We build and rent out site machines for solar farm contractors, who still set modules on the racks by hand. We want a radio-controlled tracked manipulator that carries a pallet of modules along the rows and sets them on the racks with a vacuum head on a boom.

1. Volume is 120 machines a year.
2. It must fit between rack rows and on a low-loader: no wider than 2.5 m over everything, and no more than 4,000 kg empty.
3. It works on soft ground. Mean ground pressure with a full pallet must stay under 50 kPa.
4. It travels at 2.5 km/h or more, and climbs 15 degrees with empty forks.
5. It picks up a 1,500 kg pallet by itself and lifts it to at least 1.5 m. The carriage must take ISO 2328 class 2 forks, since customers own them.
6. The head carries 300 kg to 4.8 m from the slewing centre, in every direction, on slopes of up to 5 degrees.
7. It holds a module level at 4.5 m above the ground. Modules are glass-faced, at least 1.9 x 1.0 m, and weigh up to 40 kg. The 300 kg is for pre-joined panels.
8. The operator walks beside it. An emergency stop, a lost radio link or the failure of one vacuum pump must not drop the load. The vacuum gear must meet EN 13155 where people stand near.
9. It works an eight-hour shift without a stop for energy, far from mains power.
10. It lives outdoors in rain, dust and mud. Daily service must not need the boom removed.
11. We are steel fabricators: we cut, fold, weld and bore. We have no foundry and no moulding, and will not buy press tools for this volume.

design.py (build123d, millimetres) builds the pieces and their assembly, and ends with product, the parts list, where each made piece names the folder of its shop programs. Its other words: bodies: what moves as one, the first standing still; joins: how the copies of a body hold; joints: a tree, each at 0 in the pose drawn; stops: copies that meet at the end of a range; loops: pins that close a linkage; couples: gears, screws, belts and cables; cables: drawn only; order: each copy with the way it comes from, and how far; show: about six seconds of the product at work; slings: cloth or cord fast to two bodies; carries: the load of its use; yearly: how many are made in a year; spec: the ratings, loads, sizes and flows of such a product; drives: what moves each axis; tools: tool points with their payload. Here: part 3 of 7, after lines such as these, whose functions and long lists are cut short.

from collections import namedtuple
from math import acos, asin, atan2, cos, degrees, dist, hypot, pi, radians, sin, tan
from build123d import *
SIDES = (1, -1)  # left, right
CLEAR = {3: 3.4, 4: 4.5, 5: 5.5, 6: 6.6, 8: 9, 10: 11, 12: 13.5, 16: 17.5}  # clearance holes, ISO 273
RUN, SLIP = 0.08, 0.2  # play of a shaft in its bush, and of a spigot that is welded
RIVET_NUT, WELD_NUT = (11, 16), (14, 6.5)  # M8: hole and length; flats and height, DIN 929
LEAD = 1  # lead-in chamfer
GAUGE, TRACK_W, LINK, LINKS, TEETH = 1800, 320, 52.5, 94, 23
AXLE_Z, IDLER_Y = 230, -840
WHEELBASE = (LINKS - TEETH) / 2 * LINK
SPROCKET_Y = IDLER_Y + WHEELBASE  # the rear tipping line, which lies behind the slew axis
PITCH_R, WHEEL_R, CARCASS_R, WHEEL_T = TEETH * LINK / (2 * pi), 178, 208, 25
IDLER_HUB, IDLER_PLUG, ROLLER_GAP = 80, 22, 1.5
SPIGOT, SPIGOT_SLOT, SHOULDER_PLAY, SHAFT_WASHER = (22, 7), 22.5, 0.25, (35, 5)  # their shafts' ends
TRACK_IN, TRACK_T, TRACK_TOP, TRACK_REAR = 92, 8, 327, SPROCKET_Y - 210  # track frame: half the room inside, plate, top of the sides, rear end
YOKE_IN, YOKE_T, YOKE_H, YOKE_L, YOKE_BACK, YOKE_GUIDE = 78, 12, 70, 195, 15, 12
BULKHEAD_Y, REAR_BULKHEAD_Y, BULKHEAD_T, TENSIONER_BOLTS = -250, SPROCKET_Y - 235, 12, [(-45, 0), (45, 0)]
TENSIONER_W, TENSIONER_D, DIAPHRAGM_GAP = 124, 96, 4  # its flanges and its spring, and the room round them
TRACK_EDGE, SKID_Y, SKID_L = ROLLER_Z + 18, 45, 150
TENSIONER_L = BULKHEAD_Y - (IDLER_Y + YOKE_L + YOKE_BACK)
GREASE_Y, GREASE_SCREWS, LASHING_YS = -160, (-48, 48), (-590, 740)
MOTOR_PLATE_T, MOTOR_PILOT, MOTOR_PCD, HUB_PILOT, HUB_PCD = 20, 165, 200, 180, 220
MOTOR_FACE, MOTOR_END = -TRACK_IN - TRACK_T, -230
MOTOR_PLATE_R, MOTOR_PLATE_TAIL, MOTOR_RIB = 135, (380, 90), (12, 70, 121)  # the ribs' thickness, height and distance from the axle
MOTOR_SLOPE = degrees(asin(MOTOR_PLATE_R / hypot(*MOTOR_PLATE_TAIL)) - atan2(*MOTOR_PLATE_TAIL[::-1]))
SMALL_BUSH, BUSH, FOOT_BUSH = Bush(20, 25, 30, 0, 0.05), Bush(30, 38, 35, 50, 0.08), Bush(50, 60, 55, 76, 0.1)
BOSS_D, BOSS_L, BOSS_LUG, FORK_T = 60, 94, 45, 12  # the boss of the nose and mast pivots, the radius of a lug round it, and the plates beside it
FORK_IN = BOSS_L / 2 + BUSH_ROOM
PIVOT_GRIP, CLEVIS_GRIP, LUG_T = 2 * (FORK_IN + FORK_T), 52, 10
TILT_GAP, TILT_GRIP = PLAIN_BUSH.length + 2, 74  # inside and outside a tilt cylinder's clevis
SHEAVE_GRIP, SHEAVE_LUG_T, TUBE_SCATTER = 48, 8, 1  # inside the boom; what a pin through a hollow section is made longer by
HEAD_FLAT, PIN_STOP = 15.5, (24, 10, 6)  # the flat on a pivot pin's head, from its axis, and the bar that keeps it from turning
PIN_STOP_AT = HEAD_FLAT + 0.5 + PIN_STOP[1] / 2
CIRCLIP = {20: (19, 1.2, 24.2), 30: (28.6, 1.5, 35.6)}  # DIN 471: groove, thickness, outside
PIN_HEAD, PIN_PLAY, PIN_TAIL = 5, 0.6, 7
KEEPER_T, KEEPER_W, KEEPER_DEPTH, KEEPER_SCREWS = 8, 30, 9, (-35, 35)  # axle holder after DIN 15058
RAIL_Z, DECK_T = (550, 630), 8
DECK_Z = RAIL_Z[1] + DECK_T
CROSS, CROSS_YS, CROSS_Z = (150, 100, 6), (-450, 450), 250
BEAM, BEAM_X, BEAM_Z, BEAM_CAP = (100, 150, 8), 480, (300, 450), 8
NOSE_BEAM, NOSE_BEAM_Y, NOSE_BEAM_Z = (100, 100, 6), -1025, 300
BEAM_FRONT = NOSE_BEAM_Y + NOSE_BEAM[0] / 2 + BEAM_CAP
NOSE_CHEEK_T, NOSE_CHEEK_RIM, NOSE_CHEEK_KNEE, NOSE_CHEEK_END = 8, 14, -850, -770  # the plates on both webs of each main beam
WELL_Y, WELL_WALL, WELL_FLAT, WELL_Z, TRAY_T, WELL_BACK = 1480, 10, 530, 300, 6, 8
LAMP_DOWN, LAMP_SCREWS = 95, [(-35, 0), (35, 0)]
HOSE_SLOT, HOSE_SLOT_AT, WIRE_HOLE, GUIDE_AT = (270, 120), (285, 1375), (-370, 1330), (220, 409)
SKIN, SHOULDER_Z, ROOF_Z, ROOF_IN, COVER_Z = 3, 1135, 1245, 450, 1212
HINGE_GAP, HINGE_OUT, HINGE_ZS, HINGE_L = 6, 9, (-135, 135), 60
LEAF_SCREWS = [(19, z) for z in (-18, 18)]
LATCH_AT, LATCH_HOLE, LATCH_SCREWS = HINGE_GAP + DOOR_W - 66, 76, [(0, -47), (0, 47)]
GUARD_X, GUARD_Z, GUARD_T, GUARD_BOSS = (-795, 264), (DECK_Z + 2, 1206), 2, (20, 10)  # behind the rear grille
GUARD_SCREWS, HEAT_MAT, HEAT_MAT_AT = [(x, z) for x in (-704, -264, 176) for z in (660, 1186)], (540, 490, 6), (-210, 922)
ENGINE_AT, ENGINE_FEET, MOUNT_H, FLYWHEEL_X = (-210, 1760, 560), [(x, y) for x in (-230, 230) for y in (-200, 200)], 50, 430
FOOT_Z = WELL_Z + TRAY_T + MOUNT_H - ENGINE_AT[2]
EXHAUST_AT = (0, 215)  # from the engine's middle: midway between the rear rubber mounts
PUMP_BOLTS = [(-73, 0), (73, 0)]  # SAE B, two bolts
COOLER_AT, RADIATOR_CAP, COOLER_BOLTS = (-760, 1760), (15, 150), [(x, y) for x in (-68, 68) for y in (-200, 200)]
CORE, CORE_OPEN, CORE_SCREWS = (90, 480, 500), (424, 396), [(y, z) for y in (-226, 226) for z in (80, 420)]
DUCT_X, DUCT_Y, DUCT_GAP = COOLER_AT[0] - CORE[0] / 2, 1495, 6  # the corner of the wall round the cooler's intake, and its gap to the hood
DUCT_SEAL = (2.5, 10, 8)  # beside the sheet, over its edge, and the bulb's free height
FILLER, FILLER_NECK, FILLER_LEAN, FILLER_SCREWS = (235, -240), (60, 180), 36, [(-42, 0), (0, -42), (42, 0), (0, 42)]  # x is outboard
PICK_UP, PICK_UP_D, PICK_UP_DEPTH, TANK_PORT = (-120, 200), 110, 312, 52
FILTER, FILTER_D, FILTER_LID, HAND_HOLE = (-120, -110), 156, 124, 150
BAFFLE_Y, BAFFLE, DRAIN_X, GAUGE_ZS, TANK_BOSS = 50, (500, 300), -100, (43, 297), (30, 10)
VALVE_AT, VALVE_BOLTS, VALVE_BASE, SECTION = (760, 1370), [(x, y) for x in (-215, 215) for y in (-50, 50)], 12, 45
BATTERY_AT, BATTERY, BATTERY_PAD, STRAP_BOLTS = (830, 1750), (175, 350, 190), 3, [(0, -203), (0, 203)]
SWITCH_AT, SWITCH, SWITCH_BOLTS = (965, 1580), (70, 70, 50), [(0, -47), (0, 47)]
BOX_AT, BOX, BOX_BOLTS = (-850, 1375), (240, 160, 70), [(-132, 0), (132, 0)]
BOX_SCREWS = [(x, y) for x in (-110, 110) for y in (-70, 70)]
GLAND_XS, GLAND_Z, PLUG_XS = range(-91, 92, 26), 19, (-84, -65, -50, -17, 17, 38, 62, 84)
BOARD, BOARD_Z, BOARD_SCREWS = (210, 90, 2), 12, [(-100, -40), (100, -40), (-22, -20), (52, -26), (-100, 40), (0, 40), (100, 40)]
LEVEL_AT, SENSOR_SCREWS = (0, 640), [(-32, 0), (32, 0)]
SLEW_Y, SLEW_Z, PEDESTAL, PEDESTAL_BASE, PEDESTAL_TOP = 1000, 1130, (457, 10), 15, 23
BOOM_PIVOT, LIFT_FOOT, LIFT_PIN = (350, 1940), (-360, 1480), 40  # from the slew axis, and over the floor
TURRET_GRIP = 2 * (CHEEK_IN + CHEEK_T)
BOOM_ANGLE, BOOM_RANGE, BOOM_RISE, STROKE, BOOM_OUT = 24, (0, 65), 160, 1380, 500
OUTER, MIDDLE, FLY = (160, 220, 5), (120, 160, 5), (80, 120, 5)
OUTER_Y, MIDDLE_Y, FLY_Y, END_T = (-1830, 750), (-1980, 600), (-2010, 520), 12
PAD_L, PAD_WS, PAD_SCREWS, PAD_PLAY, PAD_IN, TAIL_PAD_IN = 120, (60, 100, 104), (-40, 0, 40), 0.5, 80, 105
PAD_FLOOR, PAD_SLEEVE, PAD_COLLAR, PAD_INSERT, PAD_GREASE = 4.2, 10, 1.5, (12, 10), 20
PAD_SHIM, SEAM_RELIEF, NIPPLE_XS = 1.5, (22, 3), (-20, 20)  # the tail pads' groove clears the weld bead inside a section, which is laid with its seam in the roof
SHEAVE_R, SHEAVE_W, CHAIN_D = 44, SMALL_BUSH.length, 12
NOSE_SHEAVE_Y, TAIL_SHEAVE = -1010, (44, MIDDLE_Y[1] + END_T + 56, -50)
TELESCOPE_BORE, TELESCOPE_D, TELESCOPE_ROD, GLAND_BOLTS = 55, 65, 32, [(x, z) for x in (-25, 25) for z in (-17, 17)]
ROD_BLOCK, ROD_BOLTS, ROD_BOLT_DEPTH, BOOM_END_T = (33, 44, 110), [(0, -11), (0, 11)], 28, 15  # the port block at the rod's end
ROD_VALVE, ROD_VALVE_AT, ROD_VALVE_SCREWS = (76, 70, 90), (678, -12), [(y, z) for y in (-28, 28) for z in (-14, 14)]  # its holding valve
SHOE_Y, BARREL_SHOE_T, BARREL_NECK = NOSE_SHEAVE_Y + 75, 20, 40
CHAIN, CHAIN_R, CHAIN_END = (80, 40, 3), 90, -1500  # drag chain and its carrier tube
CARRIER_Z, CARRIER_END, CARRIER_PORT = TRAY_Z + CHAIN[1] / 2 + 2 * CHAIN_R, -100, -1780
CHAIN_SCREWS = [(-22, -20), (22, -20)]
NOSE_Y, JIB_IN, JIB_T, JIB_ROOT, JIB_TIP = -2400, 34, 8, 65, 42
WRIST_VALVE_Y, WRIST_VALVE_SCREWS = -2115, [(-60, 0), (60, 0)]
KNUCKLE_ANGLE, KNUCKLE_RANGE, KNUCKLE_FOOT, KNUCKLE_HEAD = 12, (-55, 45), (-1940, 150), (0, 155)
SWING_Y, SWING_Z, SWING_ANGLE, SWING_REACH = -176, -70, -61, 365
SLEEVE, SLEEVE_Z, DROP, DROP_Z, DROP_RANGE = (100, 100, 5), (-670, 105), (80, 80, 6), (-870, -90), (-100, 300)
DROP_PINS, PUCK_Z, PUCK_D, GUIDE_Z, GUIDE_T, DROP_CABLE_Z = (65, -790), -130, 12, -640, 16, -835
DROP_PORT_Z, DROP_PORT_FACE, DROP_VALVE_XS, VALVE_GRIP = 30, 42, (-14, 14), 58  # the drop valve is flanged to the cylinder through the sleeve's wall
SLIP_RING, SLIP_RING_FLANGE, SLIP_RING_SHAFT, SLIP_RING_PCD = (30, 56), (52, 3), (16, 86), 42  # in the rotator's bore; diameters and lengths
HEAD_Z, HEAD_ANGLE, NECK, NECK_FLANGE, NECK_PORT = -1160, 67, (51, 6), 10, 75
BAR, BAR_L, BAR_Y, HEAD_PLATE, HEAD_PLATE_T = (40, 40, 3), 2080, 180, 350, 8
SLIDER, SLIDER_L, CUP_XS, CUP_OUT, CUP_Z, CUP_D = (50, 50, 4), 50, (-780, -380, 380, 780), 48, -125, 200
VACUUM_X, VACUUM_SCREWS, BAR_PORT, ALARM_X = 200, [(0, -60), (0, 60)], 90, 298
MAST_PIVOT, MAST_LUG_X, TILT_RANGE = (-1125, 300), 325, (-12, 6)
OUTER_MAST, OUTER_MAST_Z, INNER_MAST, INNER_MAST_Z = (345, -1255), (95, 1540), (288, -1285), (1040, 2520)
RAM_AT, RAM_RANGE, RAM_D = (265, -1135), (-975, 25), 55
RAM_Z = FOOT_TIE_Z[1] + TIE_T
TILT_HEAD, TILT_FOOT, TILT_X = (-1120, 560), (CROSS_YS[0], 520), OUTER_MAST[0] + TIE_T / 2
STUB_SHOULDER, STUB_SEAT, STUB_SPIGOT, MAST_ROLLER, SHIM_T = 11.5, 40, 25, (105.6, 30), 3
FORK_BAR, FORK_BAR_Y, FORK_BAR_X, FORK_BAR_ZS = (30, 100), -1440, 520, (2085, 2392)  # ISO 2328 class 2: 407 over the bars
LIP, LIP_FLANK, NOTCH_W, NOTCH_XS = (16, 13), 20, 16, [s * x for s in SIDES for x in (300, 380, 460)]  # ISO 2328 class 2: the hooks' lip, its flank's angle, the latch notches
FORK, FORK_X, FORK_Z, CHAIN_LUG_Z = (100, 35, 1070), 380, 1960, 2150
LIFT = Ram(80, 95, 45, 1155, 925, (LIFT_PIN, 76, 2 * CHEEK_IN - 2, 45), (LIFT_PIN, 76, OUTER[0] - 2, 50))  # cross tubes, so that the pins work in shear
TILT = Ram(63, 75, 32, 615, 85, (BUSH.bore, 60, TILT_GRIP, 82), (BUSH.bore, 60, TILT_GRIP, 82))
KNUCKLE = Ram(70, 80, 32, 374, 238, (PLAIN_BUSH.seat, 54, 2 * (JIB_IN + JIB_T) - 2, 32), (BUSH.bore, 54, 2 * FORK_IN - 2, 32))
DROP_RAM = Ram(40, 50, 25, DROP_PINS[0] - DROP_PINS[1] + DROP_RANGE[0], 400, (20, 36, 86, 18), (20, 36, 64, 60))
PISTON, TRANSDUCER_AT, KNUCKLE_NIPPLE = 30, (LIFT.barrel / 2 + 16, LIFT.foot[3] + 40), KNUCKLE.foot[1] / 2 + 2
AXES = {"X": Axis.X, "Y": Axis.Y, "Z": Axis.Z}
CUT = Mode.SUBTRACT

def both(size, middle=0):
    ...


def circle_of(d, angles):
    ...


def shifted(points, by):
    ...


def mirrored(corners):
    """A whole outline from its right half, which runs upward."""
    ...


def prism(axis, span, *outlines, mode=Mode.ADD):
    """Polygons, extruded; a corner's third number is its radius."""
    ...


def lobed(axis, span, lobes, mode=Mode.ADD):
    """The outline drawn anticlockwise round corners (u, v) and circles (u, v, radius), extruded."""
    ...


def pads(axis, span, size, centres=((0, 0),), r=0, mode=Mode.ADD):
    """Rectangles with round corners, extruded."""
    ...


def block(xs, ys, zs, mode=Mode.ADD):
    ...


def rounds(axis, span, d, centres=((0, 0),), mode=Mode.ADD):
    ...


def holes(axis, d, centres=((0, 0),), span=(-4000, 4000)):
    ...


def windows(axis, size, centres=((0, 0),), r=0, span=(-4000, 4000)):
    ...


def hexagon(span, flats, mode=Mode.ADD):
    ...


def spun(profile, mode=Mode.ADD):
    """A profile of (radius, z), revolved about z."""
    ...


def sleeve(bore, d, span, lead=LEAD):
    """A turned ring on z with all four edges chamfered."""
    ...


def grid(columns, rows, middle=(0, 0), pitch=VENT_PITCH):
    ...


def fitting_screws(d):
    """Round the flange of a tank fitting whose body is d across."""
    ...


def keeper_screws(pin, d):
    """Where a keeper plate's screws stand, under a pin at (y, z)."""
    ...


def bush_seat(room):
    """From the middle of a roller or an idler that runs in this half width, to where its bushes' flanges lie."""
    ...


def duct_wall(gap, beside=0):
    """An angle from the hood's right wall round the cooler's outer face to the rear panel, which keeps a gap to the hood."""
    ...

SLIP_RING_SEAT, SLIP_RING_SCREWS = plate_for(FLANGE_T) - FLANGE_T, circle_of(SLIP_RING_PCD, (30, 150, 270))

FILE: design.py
def pad_sleeve():
    """Takes the screw's load, so that the nylon doesn't creep."""
    with BuildPart() as part:
        spun([(2.65, 0), ((PAD_SLEEVE - SLIP) / 2, 0), ((PAD_SLEEVE - SLIP) / 2, PAD_FLOOR), (7, PAD_FLOOR), (7, PAD_FLOOR + PAD_COLLAR), (2.65, PAD_FLOOR + PAD_COLLAR)])
    return part.part


def grommet(hole, bore):
    with BuildPart() as part:
        spun([(bore / 2, -6), (hole / 2 - 0.5, -6), (hole / 2 + 0.1, -5), (hole / 2 + 0.1, 0), (hole / 2 + 3, 0), (hole / 2 + 2, 2), (bore / 2, 2)])
    return part.part


def edge_trim():
    w, d = HOSE_SLOT
    with BuildPart() as part:
        pads("Z", (-DECK_T, 0), (w + 0.2, d + 0.2), r=20.1)
        pads("Z", (0, 2), (w + 12, d + 12), r=26)
        windows("Z", (w - 4, d - 4), r=18)
    return part.part


def duct_seal():
    """Pushed on the duct's edge; the hood squeezes its bulb by a quarter."""
    beside, grip, bulb = DUCT_SEAL
    with BuildPart() as part:
        add(duct_wall(DUCT_GAP - bulb, beside))
        add(duct_wall(DUCT_GAP + grip, beside), mode=CUT)
        add(duct_wall(DUCT_GAP), mode=CUT)
    return part.part


def heat_mat():
    """Keeps the guard cool enough to touch where it faces the silencer and the tail pipe."""
    with BuildPart() as part:
        pads("Y", (-GUARD_T - HEAT_MAT[2], -GUARD_T), HEAT_MAT[:2], [HEAT_MAT_AT])
    return part.part


def grease_nipple():
    with BuildPart() as part:
        spun([(0, -5.5), (5, -5.5), (5, 3), (2.4, 5), (2.4, 7), (3.25, 8.5), (3.25, 10), (2, 11.5), (0, 11.5)])
        hexagon((0, 3), 11)
    return part.part


def mast_roller():
    with BuildPart() as part:
        sleeve(STUB_SEAT, MAST_ROLLER[0], (0, MAST_ROLLER[1]), 2)
    return part.part


# ---------------------------------------------------------------- Bought: undercarriage

def on_track(run, r):
    """(y, z) from the sprocket's axis, at radius r, after a run along the pitch line from the sprocket's top."""
    run, wrap = run % (LINKS * LINK), pi * PITCH_R
    if run < wrap:
        return r * sin(run / PITCH_R), r * cos(run / PITCH_R)
    if run < wrap + WHEELBASE:
        return wrap - run, -r
    if run < 2 * wrap + WHEELBASE:
        return -WHEELBASE + r * sin((run - WHEELBASE) / PITCH_R), r * cos((run - WHEELBASE) / PITCH_R)
    return run - LINKS * LINK, r


def rubber_track():
    def lugs(phase, root, tip, wide, narrow):
        return [[on_track((k + phase) * LINK + run, r) for run, r in ((-wide, root), (wide, root), (narrow, tip), (-narrow, tip))] for k in range(LINKS)]

    half = TRACK_W / 2
    with BuildPart() as part:
        lobed("X", (-half, half), [(0, 0, CARCASS_R), (-WHEELBASE, 0, CARCASS_R)])
        lobed("X", (-half, half), [(0, 0, WHEEL_R), (-WHEELBASE, 0, WHEEL_R)], CUT)
        prism("X", (-15, 15), *lugs(0, WHEEL_R - 4, CARCASS_R + 4, 15, 14), mode=CUT)  # sprocket holes between the steel cores
        for phase, span in ((0.25, (-half, -20)), (0.75, (20, half))):
            prism("X", span, *lugs(phase, CARCASS_R - 4, AXLE_Z, 17, 11))  # tread
        for span in ((-42, -18), (18, 42)):
            prism("X", span, *lugs(0.5, WHEEL_R + 4, WHEEL_R - 24, 15, 7))  # guide lugs
    return part.part


def travel_motor():
    """The fixed half of a travel drive: spindle, flange, piston motor and brake valve; +x is outboard."""
    with BuildPart() as part:
        rounds("X", (MOTOR_FACE, MOTOR_FACE + 26), 236)
        rounds("X", (MOTOR_FACE + 26, -34), 170)
        rounds("X", (-34, 50), 110)
        rounds("X", (0, 20), 130)
        rounds("X", (MOTOR_FACE - 60, MOTOR_FACE), MOTOR_PILOT)
        pads("X", (MOTOR_END, MOTOR_FACE - 60), (116, 100), r=15)
        holes("X", 12, circle_of(MOTOR_PCD, range(0, 360, 45)), (MOTOR_FACE, MOTOR_FACE + 26))
    return part.part


def travel_hub():
    with BuildPart() as part:
        rounds("X", (-33.5, -WHEEL_T / 2), 250)
        rounds("X", (-WHEEL_T / 2, 105), HUB_PILOT)
        rounds("X", (105, 115), HUB_PILOT - 16)
        rounds("X", (115, 119), 20, [(y, 0) for y in (-48, 0, 48)])  # oil plugs
        holes("X", 110.1, span=(-34, 50.1))
        holes("X", 130.1, span=(-0.1, 20.1))
        holes("X", 12, circle_of(HUB_PCD, range(0, 360, 40)), (-34, 0))
    return part.part


def tensioner():
    """Grease cylinder inside its recoil spring, from the yoke at y = 0 to the bulkhead."""
    with BuildPart() as part:
        for span in ((0, 20), (TENSIONER_L - 20, TENSIONER_L)):
            pads("Y", span, (TENSIONER_W, YOKE_H), r=20)
        rounds("Y", (20, TENSIONER_L - 20), 58)
        for k in range(9):
            rounds("Y", both(17, 55 + 26 * k), TENSIONER_D)
        rounds("Y", (TENSIONER_L, TENSIONER_L + 55), 20)  # grease valve
        holes("Y", 12, TENSIONER_BOLTS, (0, 20))
        holes("Y", 12, TENSIONER_BOLTS, (TENSIONER_L - 20, TENSIONER_L))
    return part.part


# ---------------------------------------------------------------- Bought: cylinders and slewing drives

def ram_end(end, way, forked):
    """An eye or a clevis on the x axis, with its neck toward way * z."""
    pin, outside, width, neck = end
    rounds("X", both(width), outside)
    block(both(width if forked else min(width, 50)), both(outside if forked else 0.7 * outside), (0, way * neck))
    if forked:
        block(both(TILT_GAP), both(2 * outside), (-way * outside, way * (neck - 20)), CUT)
        block((width / 2, width / 2 + PIN_STOP[2]), both(PIN_STOP[0]), both(PIN_STOP[1], -PIN_STOP_AT))  # the stop for its pin
    holes("X", pin)


def ram_room(ram):
    """Where the piston runs, from the foot pin."""
    top = ram.shut - ram.head[3] - 28
    return top - ram.stroke - PISTON, top


def barrel(ram):
    """Along z from its foot pin, with a load-holding valve and the pipe to its rod side. The drop cylinder has a flange for its valve, and its pipe in the tube's corner."""
    start, end, r = ram.foot[3], ram.shut - ram.head[3] - 2, ram.barrel / 2
    with BuildPart() as part:
        ram_end(ram.foot, 1, ram is TILT)
        rounds("Z", (start, end), ram.barrel)
        if ram is DROP_RAM:
            port, pipe = DROP_PINS[0] - DROP_PORT_Z, circle_of(2 * r + 8, [45])
            block(both(54), (-r, DROP_PORT_FACE), both(30, port))
            rounds("Z", (port, end - 20), 10, pipe)
            pads("Z", (end - 40, end - 18), (16, 16), shifted(pipe, (-2, -2)), 3)
            holes("Y", 6, [(x, port) for x in DROP_VALVE_XS], (DROP_PORT_FACE - 15, DROP_PORT_FACE))
        else:
            block(both(50), (r - 12, r + 32), (start + 20, start + 100))
            rounds("Z", (start + 100, end - 20), 12, [(0, r + 10)])
            block(both(22), (r - 6, r + 18), (end - 40, end - 18))
        if ram is LIFT:
            holes("X", 12, [TRANSDUCER_AT], (10, 25))
            holes("X", 12, [TRANSDUCER_AT], (-25, -10))
        if ram is KNUCKLE:
            rounds("Y", (KNUCKLE_NIPPLE - 6, KNUCKLE_NIPPLE), 18)
            holes("Y", 10, span=(0, KNUCKLE_NIPPLE))  # leads grease in between the two bushes
        holes("Z", ram.bore, span=ram_room(ram))
        holes("Z", ram.rod + 0.1, span=(ram_room(ram)[1], end))
    return part.part


def piston_rod(ram):
    low = ram_room(ram)[0] - ram.shut
    with BuildPart() as part:
        ram_end(ram.head, -1, ram is TILT)
        rounds("Z", (low, -ram.head[3]), ram.rod)
        rounds("Z", (low, low + PISTON), ram.bore - 0.1)
    return part.part


TELESCOPE_ROOM = (MIDDLE_Y[1] - 60 - STROKE - PISTON, MIDDLE_Y[1] - 60)


def telescope_barrel():
    """Bolted to the middle section's end by its gland; the clevis at its nose takes the extend sheave, and the neck behind it two shoes."""
    neck = both(BARREL_SHOE_T + 0.4, SHOE_Y)
    with BuildPart() as part:
        pads("Y", (TELESCOPE_ROOM[1], MIDDLE_Y[1]), (TELESCOPE_D + 1,) * 2, r=4)
        rounds("Y", (neck[1], TELESCOPE_ROOM[1]), TELESCOPE_D)
        pads("Y", neck, (BARREL_NECK,) * 2)
        lobed("X", both(SHEAVE_GRIP), [(NOSE_SHEAVE_Y, 0, 24), (neck[0], -24), (neck[0], 24)])
        block(both(SHEAVE_GRIP - 2 * SHEAVE_LUG_T), both(104, NOSE_SHEAVE_Y), both(60), CUT)
        holes("X", SMALL_BUSH.bore, [(NOSE_SHEAVE_Y, 0)])
        holes("Y", TELESCOPE_BORE, span=TELESCOPE_ROOM)
        holes("Y", TELESCOPE_ROD + 0.1, span=(TELESCOPE_ROOM[1], MIDDLE_Y[1]))
        holes("Y", 8, GLAND_BOLTS, (MIDDLE_Y[1] - 24, MIDDLE_Y[1]))
    return part.part


ROD_PORT_FACE, ROD_PORT_SCREWS = -ROD_BLOCK[0] / 2, shifted(ROD_VALVE_SCREWS, (ROD_VALVE_AT[0], 0))


def telescope_rod():
    """Hollow: both chambers are fed through the side of its port block. Two bolts hold that block to the boom's end, and keep it from turning."""
    end = OUTER_Y[1]
    with BuildPart() as part:
        rounds("Y", (TELESCOPE_ROOM[0], TELESCOPE_ROOM[0] + PISTON), TELESCOPE_BORE - 0.1)
        rounds("Y", (TELESCOPE_ROOM[0], end - ROD_BLOCK[2]), TELESCOPE_ROD)
        pads("Y", (end - ROD_BLOCK[2], end), ROD_BLOCK[:2], r=3)
        holes("Y", 12, ROD_BOLTS, (end - ROD_BOLT_DEPTH, end))
        holes("X", 6, ROD_PORT_SCREWS, (ROD_PORT_FACE, ROD_PORT_FACE + 15))
    return part.part


def rod_valve():
    """Flanged to the port block, with an O-ring round each of two ports; it carries none of the rod's force."""
    with BuildPart() as part:
        pads("X", (ROD_PORT_FACE - ROD_VALVE[2], ROD_PORT_FACE), ROD_VALVE[:2], [ROD_VALVE_AT], 6)
        holes("X", CLEAR[6], ROD_PORT_SCREWS)
        holes("X", 11, ROD_PORT_SCREWS, (-OUTER[0], ROD_PORT_FACE - VALVE_GRIP))
    return part.part


RAM_L = INNER_MAST_Z[1] + RAM_RANGE[0] - RAM_Z  # over all, shut
RAM_ROOM = (40, 40 + RAM_RANGE[1] - RAM_RANGE[0] + PISTON)


def mast_ram_barrel():
    with BuildPart() as part:
        rounds("Z", (0, RAM_L - 60), RAM_D)
        holes("Z", 45, span=RAM_ROOM)
        holes("Z", 35.1, span=(RAM_ROOM[1], RAM_L))
        holes("Z", 12, span=(0, 26))
    return part.part


def mast_ram_rod():
    low = RAM_ROOM[0] - RAM_L
    with BuildPart() as part:
        rounds("Z", (low, 0), 35)
        rounds("Z", (low, low + PISTON), 44.9)
        holes("Z", 12, span=(-26, 0))
    return part.part


def slew_housing(size):
    """Stands on z = 0, with the worm's tube along y on its +x side and an orbital motor at the tube's +y end."""
    at, race = [(size.worm, size.worm_z)], size.low / 2
    with BuildPart() as part:
        rounds("Z", (0, size.low), 2 * size.outer)
        block((size.ring, size.worm), both(1.2 * size.worm_l), (2, size.low - 4))
        rounds("Y", both(2 * size.worm_l), 2 * size.worm_r, at)
        pads("Y", (size.worm_l, size.worm_l + 14), (1.8 * size.worm_r,) * 2, at, 6)
        rounds("Y", (size.worm_l, size.worm_l + 3.8 * size.worm_r), 1.6 * size.worm_r, at)
        spun([(0, 0), (size.bore, 0), (size.bore, 8), (size.ring + 0.05, 8), (size.ring + 0.05, race - 4), (size.ring - 4, race), (size.ring + 0.05, race + 4), (size.ring + 0.05, size.low), (0, size.low)], CUT)
        holes("Z", size.fixed_m, circle_of(size.fixed_pcd, size.fixed_at), (0, 2.2 * size.fixed_m))
    return part.part


def slew_ring(size):
    race = size.low / 2
    with BuildPart() as part:
        spun([(size.bore, 8.05), (size.ring, 8.05), (size.ring, race - 4.05), (size.ring - 4.1, race), (size.ring, race + 4.05), (size.ring, size.high), (size.bore, size.high)])
        holes("Z", size.ring_m, circle_of(size.ring_pcd, size.ring_at), (size.high - 2.2 * size.ring_m, size.high))
    return part.part


# ---------------------------------------------------------------- Bought: power, valves, electrics

FAN_Z = 310


def engine():
    """Four cylinders in line, on its crankshaft's axis, with the flywheel toward +x."""
    with BuildPart() as part:
        prism("X", both(620), mirrored([(135, -60), (135, 90), (105, 150), (105, 360)]))  # block and head
        pads("Z", (-195, -60), (560, 220), r=40)  # sump
        pads("Z", (360, 430), (580, 150), r=40)  # rocker cover
        rounds("X", (310, FLYWHEEL_X), 430)
        lobed("X", (-360, -310), [(0, 0, 110), (0, FAN_Z, 70)])  # timing case and water pump
        rounds("X", (-400, -360), 150, [(0, 0), (0, FAN_Z)])
        rounds("X", (-460, -400), 90, [(0, FAN_Z)])
        prism("X", (-455, -425), *[shifted(circle_of(60, (a + 25, a - 25)) + circle_of(400, (a - 14, a + 14)), (0, FAN_Z)) for a in range(0, 360, 60)])
        rounds("X", (-400, -250), 130, [(-165, 230)])  # alternator
        rounds("X", (110, 310), 84, [(-140, 120)])  # starter
        block((-170, 60), (-200, -100), (100, 220))  # injection pump
        block((-250, 250), (100, 160), (270, 330))  # exhaust manifold
        block((-40, 40), (120, 190), (330, 400))
        rounds("X", (-210, 210), 150, [(165, 450)])  # silencer
        rounds("Z", (WELL_Z - ENGINE_AT[2] - 20, 450), 48, [EXHAUST_AT])  # tail pipe, down through the tray
        block((-250, 250), (-160, -100), (290, 345))  # inlet manifold
        block(both(70), (-156, -108), (345, 440))
        rounds("X", (-165, 165), 170, [(-165, 480)])  # air cleaner
        for x, y in ENGINE_FEET:
            prism("X", both(70, x), [(y * k, z) for k, z in ((1.18, FOOT_Z), (1.18, FOOT_Z + 12), (0.85, FOOT_Z + 12), (0.85, 20), (0.5, 50), (0.5, -40), (0.76, -70), (0.76, FOOT_Z))])
        holes("Z", CLEAR[12], ENGINE_FEET, (FOOT_Z, FOOT_Z + 12))
        holes("X", 101.7, span=(FLYWHEEL_X - 12, FLYWHEEL_X))
        holes("X", 12, PUMP_BOLTS, (FLYWHEEL_X - 28, FLYWHEEL_X))
    return part.part


def engine_mount():
    with BuildPart() as part:
        spun([(0, 0), (37, 0), (37, 4), (31, MOUNT_H / 2), (37, MOUNT_H - 4), (37, MOUNT_H), (0, MOUNT_H)])
        holes("Z", 12, span=(0, 20))
        holes("Z", 12, span=(MOUNT_H - 22, MOUNT_H))
    return part.part

def pump():
    with BuildPart() as part:
        rounds("X", (-9.5, 0), 101.6)  # SAE B pilot
        lobed("X", (0, 15), [(0, -12, 52), (*PUMP_BOLTS[1], 16), (0, 12, 52), (*PUMP_BOLTS[0], 16)])
        rounds("X", (15, 60), 105)
        pads("X", (60, 280), (120, 170), r=30)
        block((110, 230), both(60), (85, 115))  # load-sensing regulator
        holes("X", CLEAR[12], PUMP_BOLTS, (0, 15))
    return part.part


def cooler():
    """Radiator and oil cooler in one frame, with a shroud that covers the fan's blades."""
    fan = (0, ENGINE_AT[2] + FAN_Z - DECK_Z)
    with BuildPart() as part:
        pads("Z", (0, 6), (170, 60), [(0, y) for x, y in COOLER_BOLTS if x > 0])
        block(both(CORE[0]), both(CORE[1]), (6, CORE[2]))
        windows("X", (420, 10), grid(1, 18, (0, 250), (0, 22)), span=(-45, -37))
        rounds("X", (45, 128), 440, [fan])
        holes("X", 420, [fan], (45, 128))
        rounds("Z", (CORE[2], CORE[2] + 25), 50, [RADIATOR_CAP])
        holes("X", 6, CORE_SCREWS, (-CORE[0] / 2, 14 - CORE[0] / 2))
        holes("Z", CLEAR[8], COOLER_BOLTS, (0, 6))
    return part.part


VALVE_XS, VALVE_TOP = [SECTION * (k - 3.5) for k in range(8)], 120


def valve_bank():
    with BuildPart() as part:
        pads("Z", (0, VALVE_BASE), (460, 130), r=8)
        pads("Z", (VALVE_BASE, VALVE_TOP), (SECTION - 2, 120), [(x, 0) for x in VALVE_XS], 3)
        block(both(396), both(70), (VALVE_BASE, 100))
        rounds("Y", both(200), 36, [(x, 62) for x in VALVE_XS])  # two coils a section
        rounds("Z", (VALVE_TOP - 5, VALVE_TOP + 50), 32, [(VALVE_XS[3], 28)])  # the mast lift's seat valve, in place of its second port
        holes("Z", CLEAR[8], VALVE_BOLTS, (0, VALVE_BASE))
    return part.part


def tank_fitting(d, height, stem, depth):
    """A pick-up, a filter or a cover that is screwed to a tank's top by its flange and gasket."""
    r = d / 2
    with BuildPart() as part:
        spun([(0, -depth), (stem / 2 - 1, -depth), (stem / 2, 2 - depth), (stem / 2, 0), (r + 16, 0), (r + 16, 4), (r, 4), (r, height - 3), (r - 3, height), (0, height)])
        holes("Z", CLEAR[5], fitting_screws(d))
    return part.part


def return_filter():
    """All its ports are in the head's side. The lid unscrews with a socket, and the element lifts straight out through the hood's hatch."""
    with BuildPart() as part:
        add(tank_fitting(FILTER_D, 70, 95, 250))
        rounds("Z", (70, 80), FILTER_LID)
        hexagon((80, 94), 32)
    return part.part


def filler_neck():
    """Leans toward the corner between +x and -y."""
    d, length = FILLER_NECK
    with BuildPart() as part:
        with Locations(Rot(0, 0, -45) * Rot(0, FILLER_LEAN, 0)):
            Cylinder(23, 2 * length)
            with Locations((0, 0, length)):
                Cylinder(d / 2, 24, align=(Align.CENTER, Align.CENTER, Align.MAX))
        split(bisect_by=Plane.XY)
        rounds("Z", (0, 4), 100)
        rounds("Z", (-12, 0), TANK_PORT - 2)
        holes("Z", CLEAR[5], FILLER_SCREWS, (0, 4))
    return part.part


def level_gauge():
    pitch = GAUGE_ZS[1] - GAUGE_ZS[0]
    with BuildPart() as part:
        pads("Z", (0, 20), (30, pitch + 30), r=8)
        windows("Z", (12, pitch - 50), r=5, span=(18, 20))
        holes("Z", 12.5, [(0, s * pitch / 2) for s in SIDES])
    return part.part


def battery():
    with BuildPart() as part:
        pads("Z", (0, BATTERY[2]), BATTERY[:2], r=8)
        chamfer(part.edges().group_by(Axis.Z)[-1], 4)
        rounds("Z", (BATTERY[2], BATTERY[2] + 18), 18, [(-50, -140), (-50, 140)])
    return part.part


def battery_pad():
    """As squeezed under the strap."""
    with BuildPart() as part:
        pads("Z", (0, BATTERY_PAD), (30, BATTERY[1] - 50))
    return part.part


def battery_switch():
    with BuildPart() as part:
        pads("Z", (0, SWITCH[2]), SWITCH[:2], r=8)
        pads("Z", (0, 4), (24, 2 * SWITCH_BOLTS[1][1] + 18), r=4)
        rounds("Z", (SWITCH[2], SWITCH[2] + 10), 30)
        pads("Z", (SWITCH[2] + 10, SWITCH[2] + 28), (56, 12), r=5)
        holes("Z", CLEAR[6], SWITCH_BOLTS)
    return part.part


def control_box():
    w, d, h = BOX
    with BuildPart() as part:
        pads("Z", (0, h), (w, d), r=8)
        pads("Z", (0, 4), (w + 44, 40), r=6)
        windows("Z", (w - 8, d - 8), r=4, span=(4, h))
        rounds("Z", (4, h), 14, BOX_SCREWS)
        rounds("Z", (4, BOARD_Z), 8, BOARD_SCREWS)
        holes("Z", 4, BOX_SCREWS, (h - 14, h))
        holes("Z", 3, BOARD_SCREWS, (3, BOARD_Z))
        holes("Z", CLEAR[6], BOX_BOLTS)
        holes("Y", 16, [(x, GLAND_Z) for x in GLAND_XS], (-d / 2, 4 - d / 2))
    return part.part


def control_box_lid():
    with BuildPart() as part:
        pads("Z", (0, 4), BOX[:2], r=8)
        holes("Z", CLEAR[4], BOX_SCREWS)
    return part.part


def cable_gland():
    with BuildPart() as part:
        spun([(5, -8), (8, -8), (8, 5.5), (10.6, 5.5), (10.6, 19), (7.6, 25), (5, 25)])
        hexagon((0, 3.5), 19)
        holes("Z", 10)
    return part.part


def cased_unit(size, ears, m):
    """A sealed case that is screwed down by two ears."""
    with BuildPart() as part:
        pads("Z", (0, size[2]), size[:2], r=6)
        pads("Z", (0, 4), (2 * ears[1][0] + 3 * m, 4 * m), r=4)
        holes("Z", CLEAR[m], ears)
    return part.part


def stop_button():
    with BuildPart() as part:
        spun([(0, -45), (11, -45), (11, 0), (16, 0), (16, 12), (10, 12), (10, 18), (28, 18), (28, 26), (18, 32), (0, 33)])
    return part.part


def ring_nut():
    with BuildPart() as part:
        hexagon((0, 8), 30)
        holes("Z", 22)
    return part.part


def lamp_body():
    with BuildPart() as part:
        pads("Z", (0, 38), (120, 104), r=14)
        windows("Z", (104, 88), r=8, span=(32, 38))
        holes("Z", 6, LAMP_SCREWS, (0, 14))
        holes("Z", 20, span=(0, 4))  # cable entry
    return part.part


def lamp_lens():
    with BuildPart() as part:
        pads("Z", (32, 42), (104, 88), r=8)
    return part.part


def hinge_leaf(moving):
    """On the hood's face z = 0; the pin lies along y. The fixed leaf has the pin with its friction clutch, and a stop at a right angle."""
    ends, middle, way, face = (both(14, -23), both(14, 23)), both(31.6), 1 if moving else -1, 2 * SKIN
    pin = [(0, HINGE_OUT)]
    with BuildPart() as part:
        block((way * 6.5, way * 30), both(HINGE_L), (SKIN * moving, face))
        for span in [middle] if moving else ends:
            rounds("Y", span, 11, pin)
            block((0, way * 8), span, (SKIN + 0.5, face))
            if not moving:
                block((-4, HINGE_OUT - face), span, (HINGE_OUT, HINGE_OUT + 11))
        rounds("Y", both(HINGE_L), 6.1 if moving else 6, pin, CUT if moving else Mode.ADD)
        holes("Z", CLEAR[5], [(way * u, v) for u, v in LEAF_SCREWS])
    return part.part


def latch_dish():
    with BuildPart() as part:
        spun([(5, -12), (11, -12), (11, 0), (55, 0), (55, 3), (40, 3), (36, 8), (32, 8), (28, 3), (5, 3)])
        holes("Z", CLEAR[5], LATCH_SCREWS)
    return part.part


def latch_handle():
    """A quarter turn swings its tongue from behind the middle post."""
    with BuildPart() as part:
        rounds("Z", (-16, 14), 9.9)
        rounds("Z", (3.05, 14), 20)
        pads("Z", (14, 24), (14, 64), r=6)
        block((-10, 36), both(18), (-16, -12.05))
        block((32, 36), both(18), (-16, -2 * SKIN))
        block((32, 54), both(18), (-2 * SKIN - 4, -2 * SKIN))
    return part.part


# ---------------------------------------------------------------- Bought: boom, wrist, head, forks

LOOP_Y, CARRIER_AT = -50 - BOOM_OUT, CARRIER_END - 2 * BOOM_OUT


def drag_chain():
    w, h, _ = CHAIN
    low, top = h / 2, h / 2 + 2 * CHAIN_R

    def band(span, half, mode):
        outside = [(CHAIN_END, low - half), (LOOP_Y + CHAIN_R + half, low - half, CHAIN_R + half - 0.5), (LOOP_Y + CHAIN_R + half, top + half, CHAIN_R + half - 0.5), (CARRIER_AT, top + half)]
        inside = [(CARRIER_AT, top - half), (LOOP_Y + CHAIN_R - half, top - half, CHAIN_R - half - 0.5), (LOOP_Y + CHAIN_R - half, low + half, CHAIN_R - half - 0.5), (CHAIN_END, low + half)]
        prism("X", span, outside + inside, mode=mode)

    with BuildPart() as part:
        band(both(w), h / 2, Mode.ADD)
        band(both(w - 12), h / 2 - 5, CUT)
        windows("Z", (w - 12, 28), [(0, y) for y in range(LOOP_Y - 30, CHAIN_END + 30, -50)])  # gaps between the links' cross bars
        block(both(w), (CHAIN_END - 34, CHAIN_END + 4), (0, 4))
        block(both(w), (CARRIER_AT - 34, CARRIER_AT + 14), (top + h / 2, top + h / 2 + 4))
        holes("Z", CLEAR[6], shifted(CHAIN_SCREWS, (0, CHAIN_END)), (0, 4))
        holes("Z", CLEAR[6], shifted(CHAIN_SCREWS, (0, CARRIER_AT)), (top, top + h))
    return part.part


def wrist_valve():
    with BuildPart() as part:
        pads("Z", (0, 52), (150, 64), r=4)
        rounds("Y", both(124), 24, [(x, 30) for x in (-39, -13, 13, 39)])
        holes("Z", CLEAR[8], WRIST_VALVE_SCREWS)
    return part.part


def drop_valve():
    """Its flange, with an O-ring round each of two ports, lies on z = 0; its body stands clear of the sleeve."""
    neck = SLEEVE[1] / 2 + 1 - DROP_PORT_FACE
    screws = [(x, 0) for x in DROP_VALVE_XS]
    with BuildPart() as part:
        pads("Z", (0, neck), (42, 22), r=6)
        pads("Z", (neck, neck + 54), (70, 150), [(0, -10)], 6)
        holes("Z", CLEAR[6], screws)
        holes("Z", 11, screws, (VALVE_GRIP, 100))
    return part.part


def slip_ring_stator():
    (d, length), shaft = SLIP_RING, SLIP_RING_SHAFT[0]
    with BuildPart() as part:
        rounds("Z", (0, SLIP_RING_FLANGE[1]), SLIP_RING_FLANGE[0])
        rounds("Z", (0, length), d)
        holes("Z", shaft + 0.1, span=(6, length))
        holes("Z", shaft + 4.1, span=(5.9, length - 5.9))
        holes("Z", CLEAR[4], SLIP_RING_SCREWS)
    return part.part


def slip_ring_rotor():
    """Its leads leave through its shaft, which a rubber grommet in the head's flange turns without side load."""
    d, length = SLIP_RING_SHAFT
    with BuildPart() as part:
        rounds("Z", (6, SLIP_RING[1] - 6), d + 4)
        rounds("Z", (6, length), d)
        chamfer(part.edges().sort_by(Axis.Z)[-1], LEAD)
    return part.part


def vacuum_unit():
    with BuildPart() as part:
        pads("Z", (0, 44), (130, 160), r=6)
        rounds("Y", both(150), 62, [(22, 62)])
        block((-58, -18), both(90), (44, 84))
        rounds("Z", (84, 96), 40, [(-38, 20)])  # gauge
        holes("Z", 6, VACUUM_SCREWS, (0, 16))
    return part.part


def hose_nipple():
    with BuildPart() as part:
        rounds("Z", (-WELD_NUT[1], 18), 8)
        hexagon((0, 6), 13)
        holes("Z", 4)
    return part.part


def bar_plug():
    """The tube squeezes its three ribs by a fifth, and the vacuum draws it home."""
    w, _, wall = BAR
    with BuildPart() as part:
        pads("Z", (-14, 0), (w - 2 * wall - 7,) * 2, r=2)
        for z in (-4, -8, -12):
            pads("Z", both(2, z), (w - 2 * wall + 2,) * 2, r=wall + 1)
        pads("Z", (0, 8), (w, w), r=2 * wall)
    return part.part


STEM_Z = (CUP_Z + 30, 46)


def cup_stem():
    """A sprung level compensator: its M16 sleeve goes through the lug, which is centred on z = 0."""
    with BuildPart() as part:
        rounds("Z", (STEM_Z[0] - 12, STEM_Z[1]), 12)
        rounds("Z", (-HEAD_PLATE_T / 2, 24), 16)
        hexagon((-HEAD_PLATE_T / 2 - 8, -HEAD_PLATE_T / 2), 24)
        for k in range(9):
            rounds("Z", both(2.5, -18 - 7.5 * k), 19)
        hexagon((STEM_Z[0], STEM_Z[0] + 10), 19)
        holes("Z", 5)
    return part.part


def suction_cup():
    r = CUP_D / 2
    with BuildPart() as part:
        spun([(r, 0), (r, 3), (r - 14, 15), (16, 19), (14, 30), (6, 30), (6, 15), (2.5, 15), (2.5, 11), (r - 17, 9), (r - 3, 0)])
    return part.part


HOOK_T = 28


def fork():
    """ISO 2328 class 2A; the origin is under the heel, on the carriage's face."""
    (w, t, length), (lip, depth) = FORK, LIP
    low, top = FORK_BAR_ZS[0] - FORK_BAR[1] / 2 - FORK_Z - 0.5, FORK_BAR_ZS[1] + FORK_BAR[1] / 2 - FORK_Z
    throat, back = lip + 0.3, FORK_BAR[0] + 14
    flank = throat + depth * tan(radians(LIP_FLANK))
    with BuildPart() as part:
        prism("X", both(w), [(0, 0, 45), (0, top + HOOK_T), (-t, top + HOOK_T, 12), (-t, t, 15), (-t - length, t), (-t - length, t - 10), (-length / 2, 0)])
        prism("X", both(w), *[[(0, z), (throat, z), (flank, z - s * depth), (back, z - s * depth), (back, z + s * HOOK_T, 10), (0, z + s * HOOK_T)] for s, z in zip(SIDES, (top, low))])
        holes("Z", 16, [(0, lip / 2)], (top, top + HOOK_T))
    return part.part


def fork_latch():
    """Screwed into the upper hook; its sprung pin drops into a notch, and is lifted by the knob."""
    with BuildPart() as part:
        rounds("Z", (-HOOK_T - 9, 0), NOTCH_W - 1)
        rounds("Z", (0, 30), 8)
        rounds("Z", (4 - HOOK_T, 0), 16)
        hexagon((0, 10), 22)
        rounds("Z", (20, 34), 28)
    return part.part


# ---------------------------------------------------------------- Places

PLACES, BODIES = {}, {"frame": []}
UP, DOWN, LEFT, RIGHT, AHEAD, BACK = (0, 0, 1), (0, 0, -1), (1, 0, 0), (-1, 0, 0), (0, -1, 0), (0, 1, 0)
HERE, HALF_TURN, UPSIDE_DOWN = Location(), Rot(0, 0, 180), Rot(0, 180, 0)


def put(piece, body, *places):
    """Notes where copies of a piece stand and which body carries them, and gives their names."""
    known = PLACES.setdefault(piece, [])
    names = [f"{piece}-{len(known) + k + 1}" for k in range(len(places))]
    known.extend(places)
    BODIES.setdefault(body, []).extend(names)
    return names


def place_of(copy):
    piece, _, number = copy.rpartition("-")
    return PLACES[piece][int(number) - 1]


def facing(at, way, x=None):
    """At a point, with z along a way."""
    return Plane(origin=at, z_dir=way, x_dir=x or (BACK if way[0] else LEFT)).location


def pattern(frame, axis, at, points, way):
    """Places on a face square to an axis, with z along that axis (way 1) or against it (-1)."""
    point = {"X": lambda u, v: (at, u, v), "Y": lambda u, v: (u, at, v), "Z": lambda u, v: (u, v, at)}[axis]
    return [frame * facing(point(*p), tuple(AXES[axis].direction * way)) for p in points]


def pair(frame, x, y=0, z=0):
    return [frame * Pos(s * x, y, z) for s in SIDES]


def turned_pair(frame, x, y, z, t):
    """A flat piece on the left, and the same piece turned over on the right; t is how far it stands above its z = 0."""
    return [frame * Pos(x, y, z), frame * Pos(-x, y, z + t) * UPSIDE_DOWN]


def spot(frame, *at):
    return [round(v, 3) for v in (frame * Pos(*at)).position]


def toward(frame, way):
    return [round(v, 6) for v in (frame * Pos(*way)).position - frame.position]


def strut(foot, head):
    """Places for a cylinder's barrel and rod, between two pins that lie along x."""
    return [facing(tuple(end.position), tuple(head.position - foot.position), LEFT) for end in (foot, head)]


def in_both_ends(piece, body, frame, length):
    """One in each end of a boss that lies along the frame's x."""
    return put(piece, body, *[frame * facing((s * length / 2, 0, 0), (s, 0, 0)) for s in SIDES])


def pinned(piece, body, frame, grip, d, side=1, spare=0):
    """A headed pin along the frame's x, and its circlip."""
    head = frame * facing((side * grip / 2, 0, 0), (side, 0, 0))
    return put(piece, body, head), put(f"Circlip {d}", body, head * Pos(0, 0, -grip - spare - PIN_PLAY - CIRCLIP[d][1] - 0.05))


def pin_stop(piece, body, frame, side=1, grip=PIVOT_GRIP):
    """Beside the flat on a pin's head."""
    return put(piece, body, frame * facing((side * grip / 2, 0, 0), (side, 0, 0)) * Pos(0, -PIN_STOP_AT, PIN_STOP[2] / 2))


def kept(piece, body, frame, pin, grip, d):
    """A slotted pin along the frame's x, its keeper plate and the plate's screws."""
    screws = keeper_screws(pin, d)
    return (put(piece, body, frame * facing((0, *pin), LEFT)), put("Keeper plate", body, frame * Pos(-grip / 2, pin[0], screws[0][1])),
            put("Keeper screw, thread lock", body, *pattern(frame, "X", -grip / 2 - KEEPER_T, screws, -1)))


def sheave(body, frame, wheel="Sheave", bush="Dry sheave bush"):
    return put(wheel, body, frame * facing((0, 0, 0), LEFT)), put(bush, body, frame * facing((SHEAVE_W / 2, 0, 0), LEFT))


def walls(frame, section, y, inside):
    """The pads' seats, on their shims, at the top, bottom, left and right wall of a boom section: facing out from the outside or in from the inside."""
    w, h, wall = section
    sunk, way = (wall + PAD_SHIM, -1) if inside else (-PAD_SHIM, 1)
    return ([frame * facing((0, y, s * (h / 2 - sunk)), (0, 0, s * way), LEFT) for s in SIDES] +
            [frame * facing((s * (w / 2 - sunk), y, 0), (s * way, 0, 0), UP) for s in SIDES])


def tail_pad_steps(body, pads):
    """Each pad lies on its shim, and is screwed down through sleeves."""
    shims = [name for pad in pads for name in put("Wide tail shim" if pad.startswith("Wide") else "Tail shim", body, place_of(pad))]
    seats = [place_of(pad) * Pos(0, y, 0) for pad in pads for y in PAD_SCREWS]
    return (drive_in(shims, 30) + drive_in(pads, 30) + drive_in(put("Pad sleeve", body, *seats), 35) +
            drive_in(put("Tail pad screw, thread lock", body, *[at * Pos(0, 0, PAD_FLOOR + PAD_COLLAR) for at in seats]), 35))


def mouth_pad_steps(body, pads):
    """Each pad gets its inserts, slides in at the mouth with its shim, and is screwed from outside."""
    steps, screws = [], []
    for pad in pads:
        seats = [place_of(pad) * Pos(0, y, 0) for y in PAD_SCREWS]
        inserts = put("Pad insert", body, *seats)
        screws += put("Mouth pad screw, thread lock", body, *[at * Pos(0, 0, -OUTER[2] - PAD_SHIM) * UPSIDE_DOWN for at in seats])
        shim = put("Wide mouth shim" if pad.startswith("Thick") else "Mouth shim", body, place_of(pad))
        join("press", inserts, [pad])
        ORDER.extend(group(pad.lower(), start([pad]) + drive_in(inserts, 15, DOWN) + drive_in(shim, 10, DOWN)))
        steps += fit([f"@{pad.lower()}"], AHEAD, 160, BOOM)
    return steps + drive_in(screws, 30)


def pad_nipple_steps(body, frame, section, y):
    """One over each land of the pad. Its taper thread stands 1 proud, so that its end stays in the wall."""
    return drive_in(put("Grease nipple", body, *[frame * Pos(x, y, section[1] / 2 + 1) for x in NIPPLE_XS]), 15)


def sensor_steps(piece, body, at, screws=SENSOR_SCREWS):
    return drive_in(put(piece, body, at), 60) + drive_in(put("Sensor screw", body, *pattern(at, "Z", 4, screws, 1)), 30)


TURRET = Pos(0, SLEW_Y, 0)
BOOM_FOOT = TURRET * Pos(0, *BOOM_PIVOT)
BOOM = BOOM_FOOT * Rot(-BOOM_ANGLE, 0, 0) * Pos(0, 0, BOOM_RISE)
STAGE_1 = BOOM * Pos(0, -BOOM_OUT, 0)
STAGE_2 = STAGE_1 * Pos(0, -BOOM_OUT, 0)
NOSE = STAGE_2 * Pos(0, NOSE_Y, 0)
WRIST = NOSE * Rot(BOOM_ANGLE - KNUCKLE_ANGLE, 0, 0)
WRIST_AXIS = WRIST * Pos(0, SWING_Y, 0)
ARM = WRIST_AXIS * Rot(0, 0, SWING_ANGLE)
SLIDE = ARM * Pos(0, -SWING_REACH, 0)
HEAD = SLIDE * Pos(0, 0, HEAD_Z) * Rot(0, 0, HEAD_ANGLE)
HAND = {1: "left", -1: "right"}
FORKS_DOWN = {"mast lift": RAM_RANGE[0]}  # the arm works with the pallet lowered


# ---------------------------------------------------------------- Joins and order of assembly
# Each section below places one unit's copies, joins them, and lists the steps that build it.

JOINS, JOINTS, LOOPS, STOPS, ORDER = [], [], [], [], []


def join(kind, pieces, to):
    """Joins each piece to its share of the others, or each of the others to its share of the pieces."""
    n = max(len(pieces), len(to))
    JOINS.extend([pieces[k * len(pieces) // n], to[k * len(to) // n], kind] for k in range(n))


def weld(pieces, *others):
    """MAG fillets, all round where the torch reaches."""
    for to in others:
        join("weld", pieces, to)


def start(copies):
    return [{"put": copies}]


def fit(copies, way, travel, frame=HERE):
    return [{"put": copies, "from": toward(frame, way), "travel": travel}]


def drive_in(copies, travel, way=UP):
    """Each copy comes along its own z (or another of its own ways); those that come the same way go in together."""
    ways = {}
    for copy in copies:
        ways.setdefault(tuple(toward(place_of(copy), way)), []).append(copy)
    return [{"put": names, "from": list(along), "travel": travel} for along, names in ways.items()]


def one_by_one(copies, travel):
    return [step for copy in copies for step in drive_in([copy], travel)]


def from_outside(copies, travel, frame=HERE):
    """A left and a right copy, each from its own side."""
    return [step for copy, s in zip(copies, SIDES) for step in fit([copy], (s, 0, 0), travel, frame)]


def group(name, steps):
    return [{"group": name, "steps": steps}]


def nipple_steps(piece, seat):
    body = next(name for name, copies in BODIES.items() if piece[0] in copies)
    return drive_in(put("Grease nipple", body, place_of(piece[0]) * seat), 15)


def clinch_steps(m, body, sheet, places):
    nuts = put(f"Clinch nut M{m}", body, *places)
    join("press", nuts, sheet)
    return drive_in(nuts, 6)


def weld_nut_steps(at, on):
    copy = put("Weld nut", "head", at)
    weld(copy, on)
    return drive_in(copy, 10)


def grommet_steps(piece, body, at, wall):
    copy = put(piece, body, at)
    join("press", copy, wall)
    return drive_in(copy, 20)


def pin_steps(pin_and_clip, travel, approach=None):
    pin, clip = pin_and_clip
    join("snap", clip, pin)
    clip_step = [{"put": clip, "path": [toward(place_of(clip[0]), (0, 0, -12)), approach]}] if approach else drive_in(clip, 12, DOWN)
    return drive_in(pin, travel) + clip_step + (nipple_steps(pin, Pos(0, 0, PIN_HEAD)) if pin[0].startswith(("Pivot pin", "Tilt pin", "Clevis pin")) else [])


def shimmed_pin_steps(piece, body, frame, grip, travel):
    """A pin through a hollow section, with a shim behind its circlip that is left out where the section comes wide."""
    pin, clip = pinned(piece, body, frame, grip, SMALL_BUSH.bore, spare=TUBE_SCATTER)
    first, *rest = pin_steps((pin, clip), travel)
    return [first, *drive_in(put("Pin shim", body, place_of(pin[0]) * Pos(0, 0, -grip - TUBE_SCATTER)), 12, DOWN), *rest]


def keeper_steps(parts, frame, grip=TURRET_GRIP):
    pin, plate, screws = parts
    return drive_in(pin, 300) + [{"put": plate, "path": [toward(frame, (0, 0, -14)), toward(frame, (-60, 0, 0))]}] + drive_in(screws, 30) + nipple_steps(pin, Pos(0, 0, grip / 2 + 4))


def sealed_hub_steps(body, hub, frame, room, shaft, plug_at):
    """Both bushes, the shaft, its collars, both seals, and the plug once the oil is in."""
    bushes = in_both_ends("Flanged bush", body, frame, 2 * bush_seat(room))
    spindle = put(shaft, "frame", frame * facing((0, 0, 0), LEFT))
    collars = in_both_ends("End collar", "frame", frame, 2 * (room - SHOULDER_PLAY))
    seals = in_both_ends("Roller seal", body, frame, 2 * (room - ROLLER_GAP))
    join("press", bushes + seals, hub)
    join("press", collars, spindle)
    return (drive_in(bushes, 55) + drive_in(spindle, 220) + drive_in(collars, 25) + drive_in(seals, 25) +
            drive_in(put("Oil plug", body, place_of(hub[0]) * facing(plug_at, BACK)), 15))


def shaft_end_steps(frame, face):
    ends = [frame * facing((s * face, 0, 0), (s, 0, 0)) for s in SIDES]
    return drive_in(put("Shaft washer", "frame", *ends), 10) + drive_in(put("Shaft bolt, thread lock", "frame", *[at * Pos(0, 0, SHAFT_WASHER[1]) for at in ends]), 40)


def joint(name, kind, on, moves, frame, way, **more):
    JOINTS.append({"name": name, "type": kind, "on": on, "moves": moves, "at": spot(frame, 0, 0, 0), "axis": toward(frame, way), **more})


def cylinder(name, ram, on, to, foot, head, piece, rod_turn=HERE):
    """A pinned cylinder: its barrel swings on one body, and its rod's eye closes the loop on another."""
    at_foot, at_head = strut(foot, head)
    out = (head.position - foot.position).length - ram.shut
    joint(f"{name} foot", "hinge", on, f"{name} barrel", foot, LEFT)
    joint(f"{name} stroke", "slide", f"{name} barrel", f"{name} rod", at_head, UP, range=[round(-out, 2), round(ram.stroke - out, 2)])
    LOOPS.append({"between": [f"{name} rod", to], "at": spot(head, 0, 0, 0), "axis": list(LEFT)})
    return put(f"{piece} barrel", f"{name} barrel", at_foot) + put(f"{piece} rod", f"{name} rod", at_head * rod_turn)


# Track frames
TRACKS = {s: Pos(s * GAUGE / 2, 0, 0) for s in SIDES}
DRIVES = {s: TRACKS[s] * Pos(0, SPROCKET_Y, AXLE_Z) * Rot(0, 0, 90 - 90 * s) for s in SIDES}
inner_sides = []
for s, at in TRACKS.items():
    sides = put("Track side", "frame", *pair(at, s * (TRACK_IN + TRACK_T / 2)))
    top = put("Track top", "frame", at * Pos(0, 0, TRACK_TOP))
    bulkhead = put("Bulkhead", "frame", *[at * Pos(0, y, AXLE_Z) for y in (BULKHEAD_Y, CROSS_YS[1], REAR_BULKHEAD_Y)])
    diaphragms = put("Diaphragm", "frame", *[at * Pos(0, y, AXLE_Z) for y in both(CROSS[0] - BULKHEAD_T, CROSS_YS[0])])
    skid = put("Track skid", "frame", at * Pos(0, SKID_Y, TRACK_TOP + TRACK_T))
    guides = put("Yoke guide", "frame", *[at * Pos(k * s * (TRACK_IN - YOKE_GUIDE / 2), IDLER_Y + 75, AXLE_Z + z * (YOKE_H + YOKE_GUIDE + 0.6) / 2) for k in SIDES for z in SIDES])
    plate = put("Motor plate", "frame", at * Pos(s * (MOTOR_FACE - MOTOR_PLATE_T / 2), SPROCKET_Y, AXLE_Z))
    plate_face = at * Pos(s * (MOTOR_FACE - MOTOR_PLATE_T), SPROCKET_Y, AXLE_Z)
    ribs = put("Motor rib", "frame", *[plate_face * Rot(k * MOTOR_SLOPE, 0, 0) * Pos(0, 0, k * MOTOR_RIB[2]) * Rot(0, 90 + 90 * s, 0) for k in SIDES])
    eyes = put("Lashing eye", "frame", *[at * Pos(-s * MOTOR_FACE, y, AXLE_Z + 20) * Rot(0, 0, 90 - 90 * s) for y in LASHING_YS])
    weld(sides, top, *[[wall] for wall in bulkhead + diaphragms], guides)
    weld(top, bulkhead, diaphragms, skid)
    weld(plate, sides[1:], ribs)
    weld(eyes, sides[:1])
    inner_sides += sides[1:]
    ORDER += group(f"{HAND[s]} outer side", start(sides[:1]) + fit(guides[:2], (-s, 0, 0), 40) + fit(eyes, (s, 0, 0), 40))
    ORDER += group(f"{HAND[s]} track frame", start(sides[1:]) + fit(guides[2:], (s, 0, 0), 40) + fit(plate, (-s, 0, 0), 40) + fit(ribs, (-s, 0, 0), 40) +
                   fit(bulkhead + diaphragms, (s, 0, 0), 60) + fit([f"@{HAND[s]} outer side"], (s, 0, 0), 60) + fit(top, UP, 60) + fit(skid, UP, 40))

# Main frame
cross = put("Cross member", "frame", *[Pos(0, y, CROSS_Z) for y in CROSS_YS])
beams = put("Main beam", "frame", *pair(HERE, BEAM_X, 0, sum(BEAM_Z) / 2))
caps = put("Beam cap", "frame", *pair(HERE, BEAM_X, BEAM_FRONT, NOSE_BEAM_Z))
nose_beam = put("Nose beam", "frame", Pos(0, NOSE_BEAM_Y, NOSE_BEAM_Z))
nose_cheeks = put("Nose cheek", "frame", *pair(HERE, BEAM_X + (BEAM[0] + NOSE_CHEEK_T) / 2))
nose_gussets = put("Nose gusset", "frame", *pair(HERE, BEAM_X - (BEAM[0] + NOSE_CHEEK_T) / 2))
pivot_lugs = put("Pivot lug", "frame", *[at for s in SIDES for at in pair(Pos(s * MAST_LUG_X, *MAST_PIVOT), FORK_IN + FORK_T / 2)])
TILT_HEADS, TILT_FEET = pair(HERE, TILT_X, *TILT_HEAD), pair(HERE, TILT_X, *TILT_FOOT)
anchors, anchor_bosses = put("Tilt anchor", "frame", *TILT_FEET), put("Anchor boss", "frame", *[at * facing((0, 0, 0), LEFT) for at in TILT_FEET])
HOSE_GUIDES = [facing((GUIDE_AT[0], y, GUIDE_AT[1]), AHEAD) for y in CROSS_YS]
hose_guides = put("Hose guide", "frame", *HOSE_GUIDES)
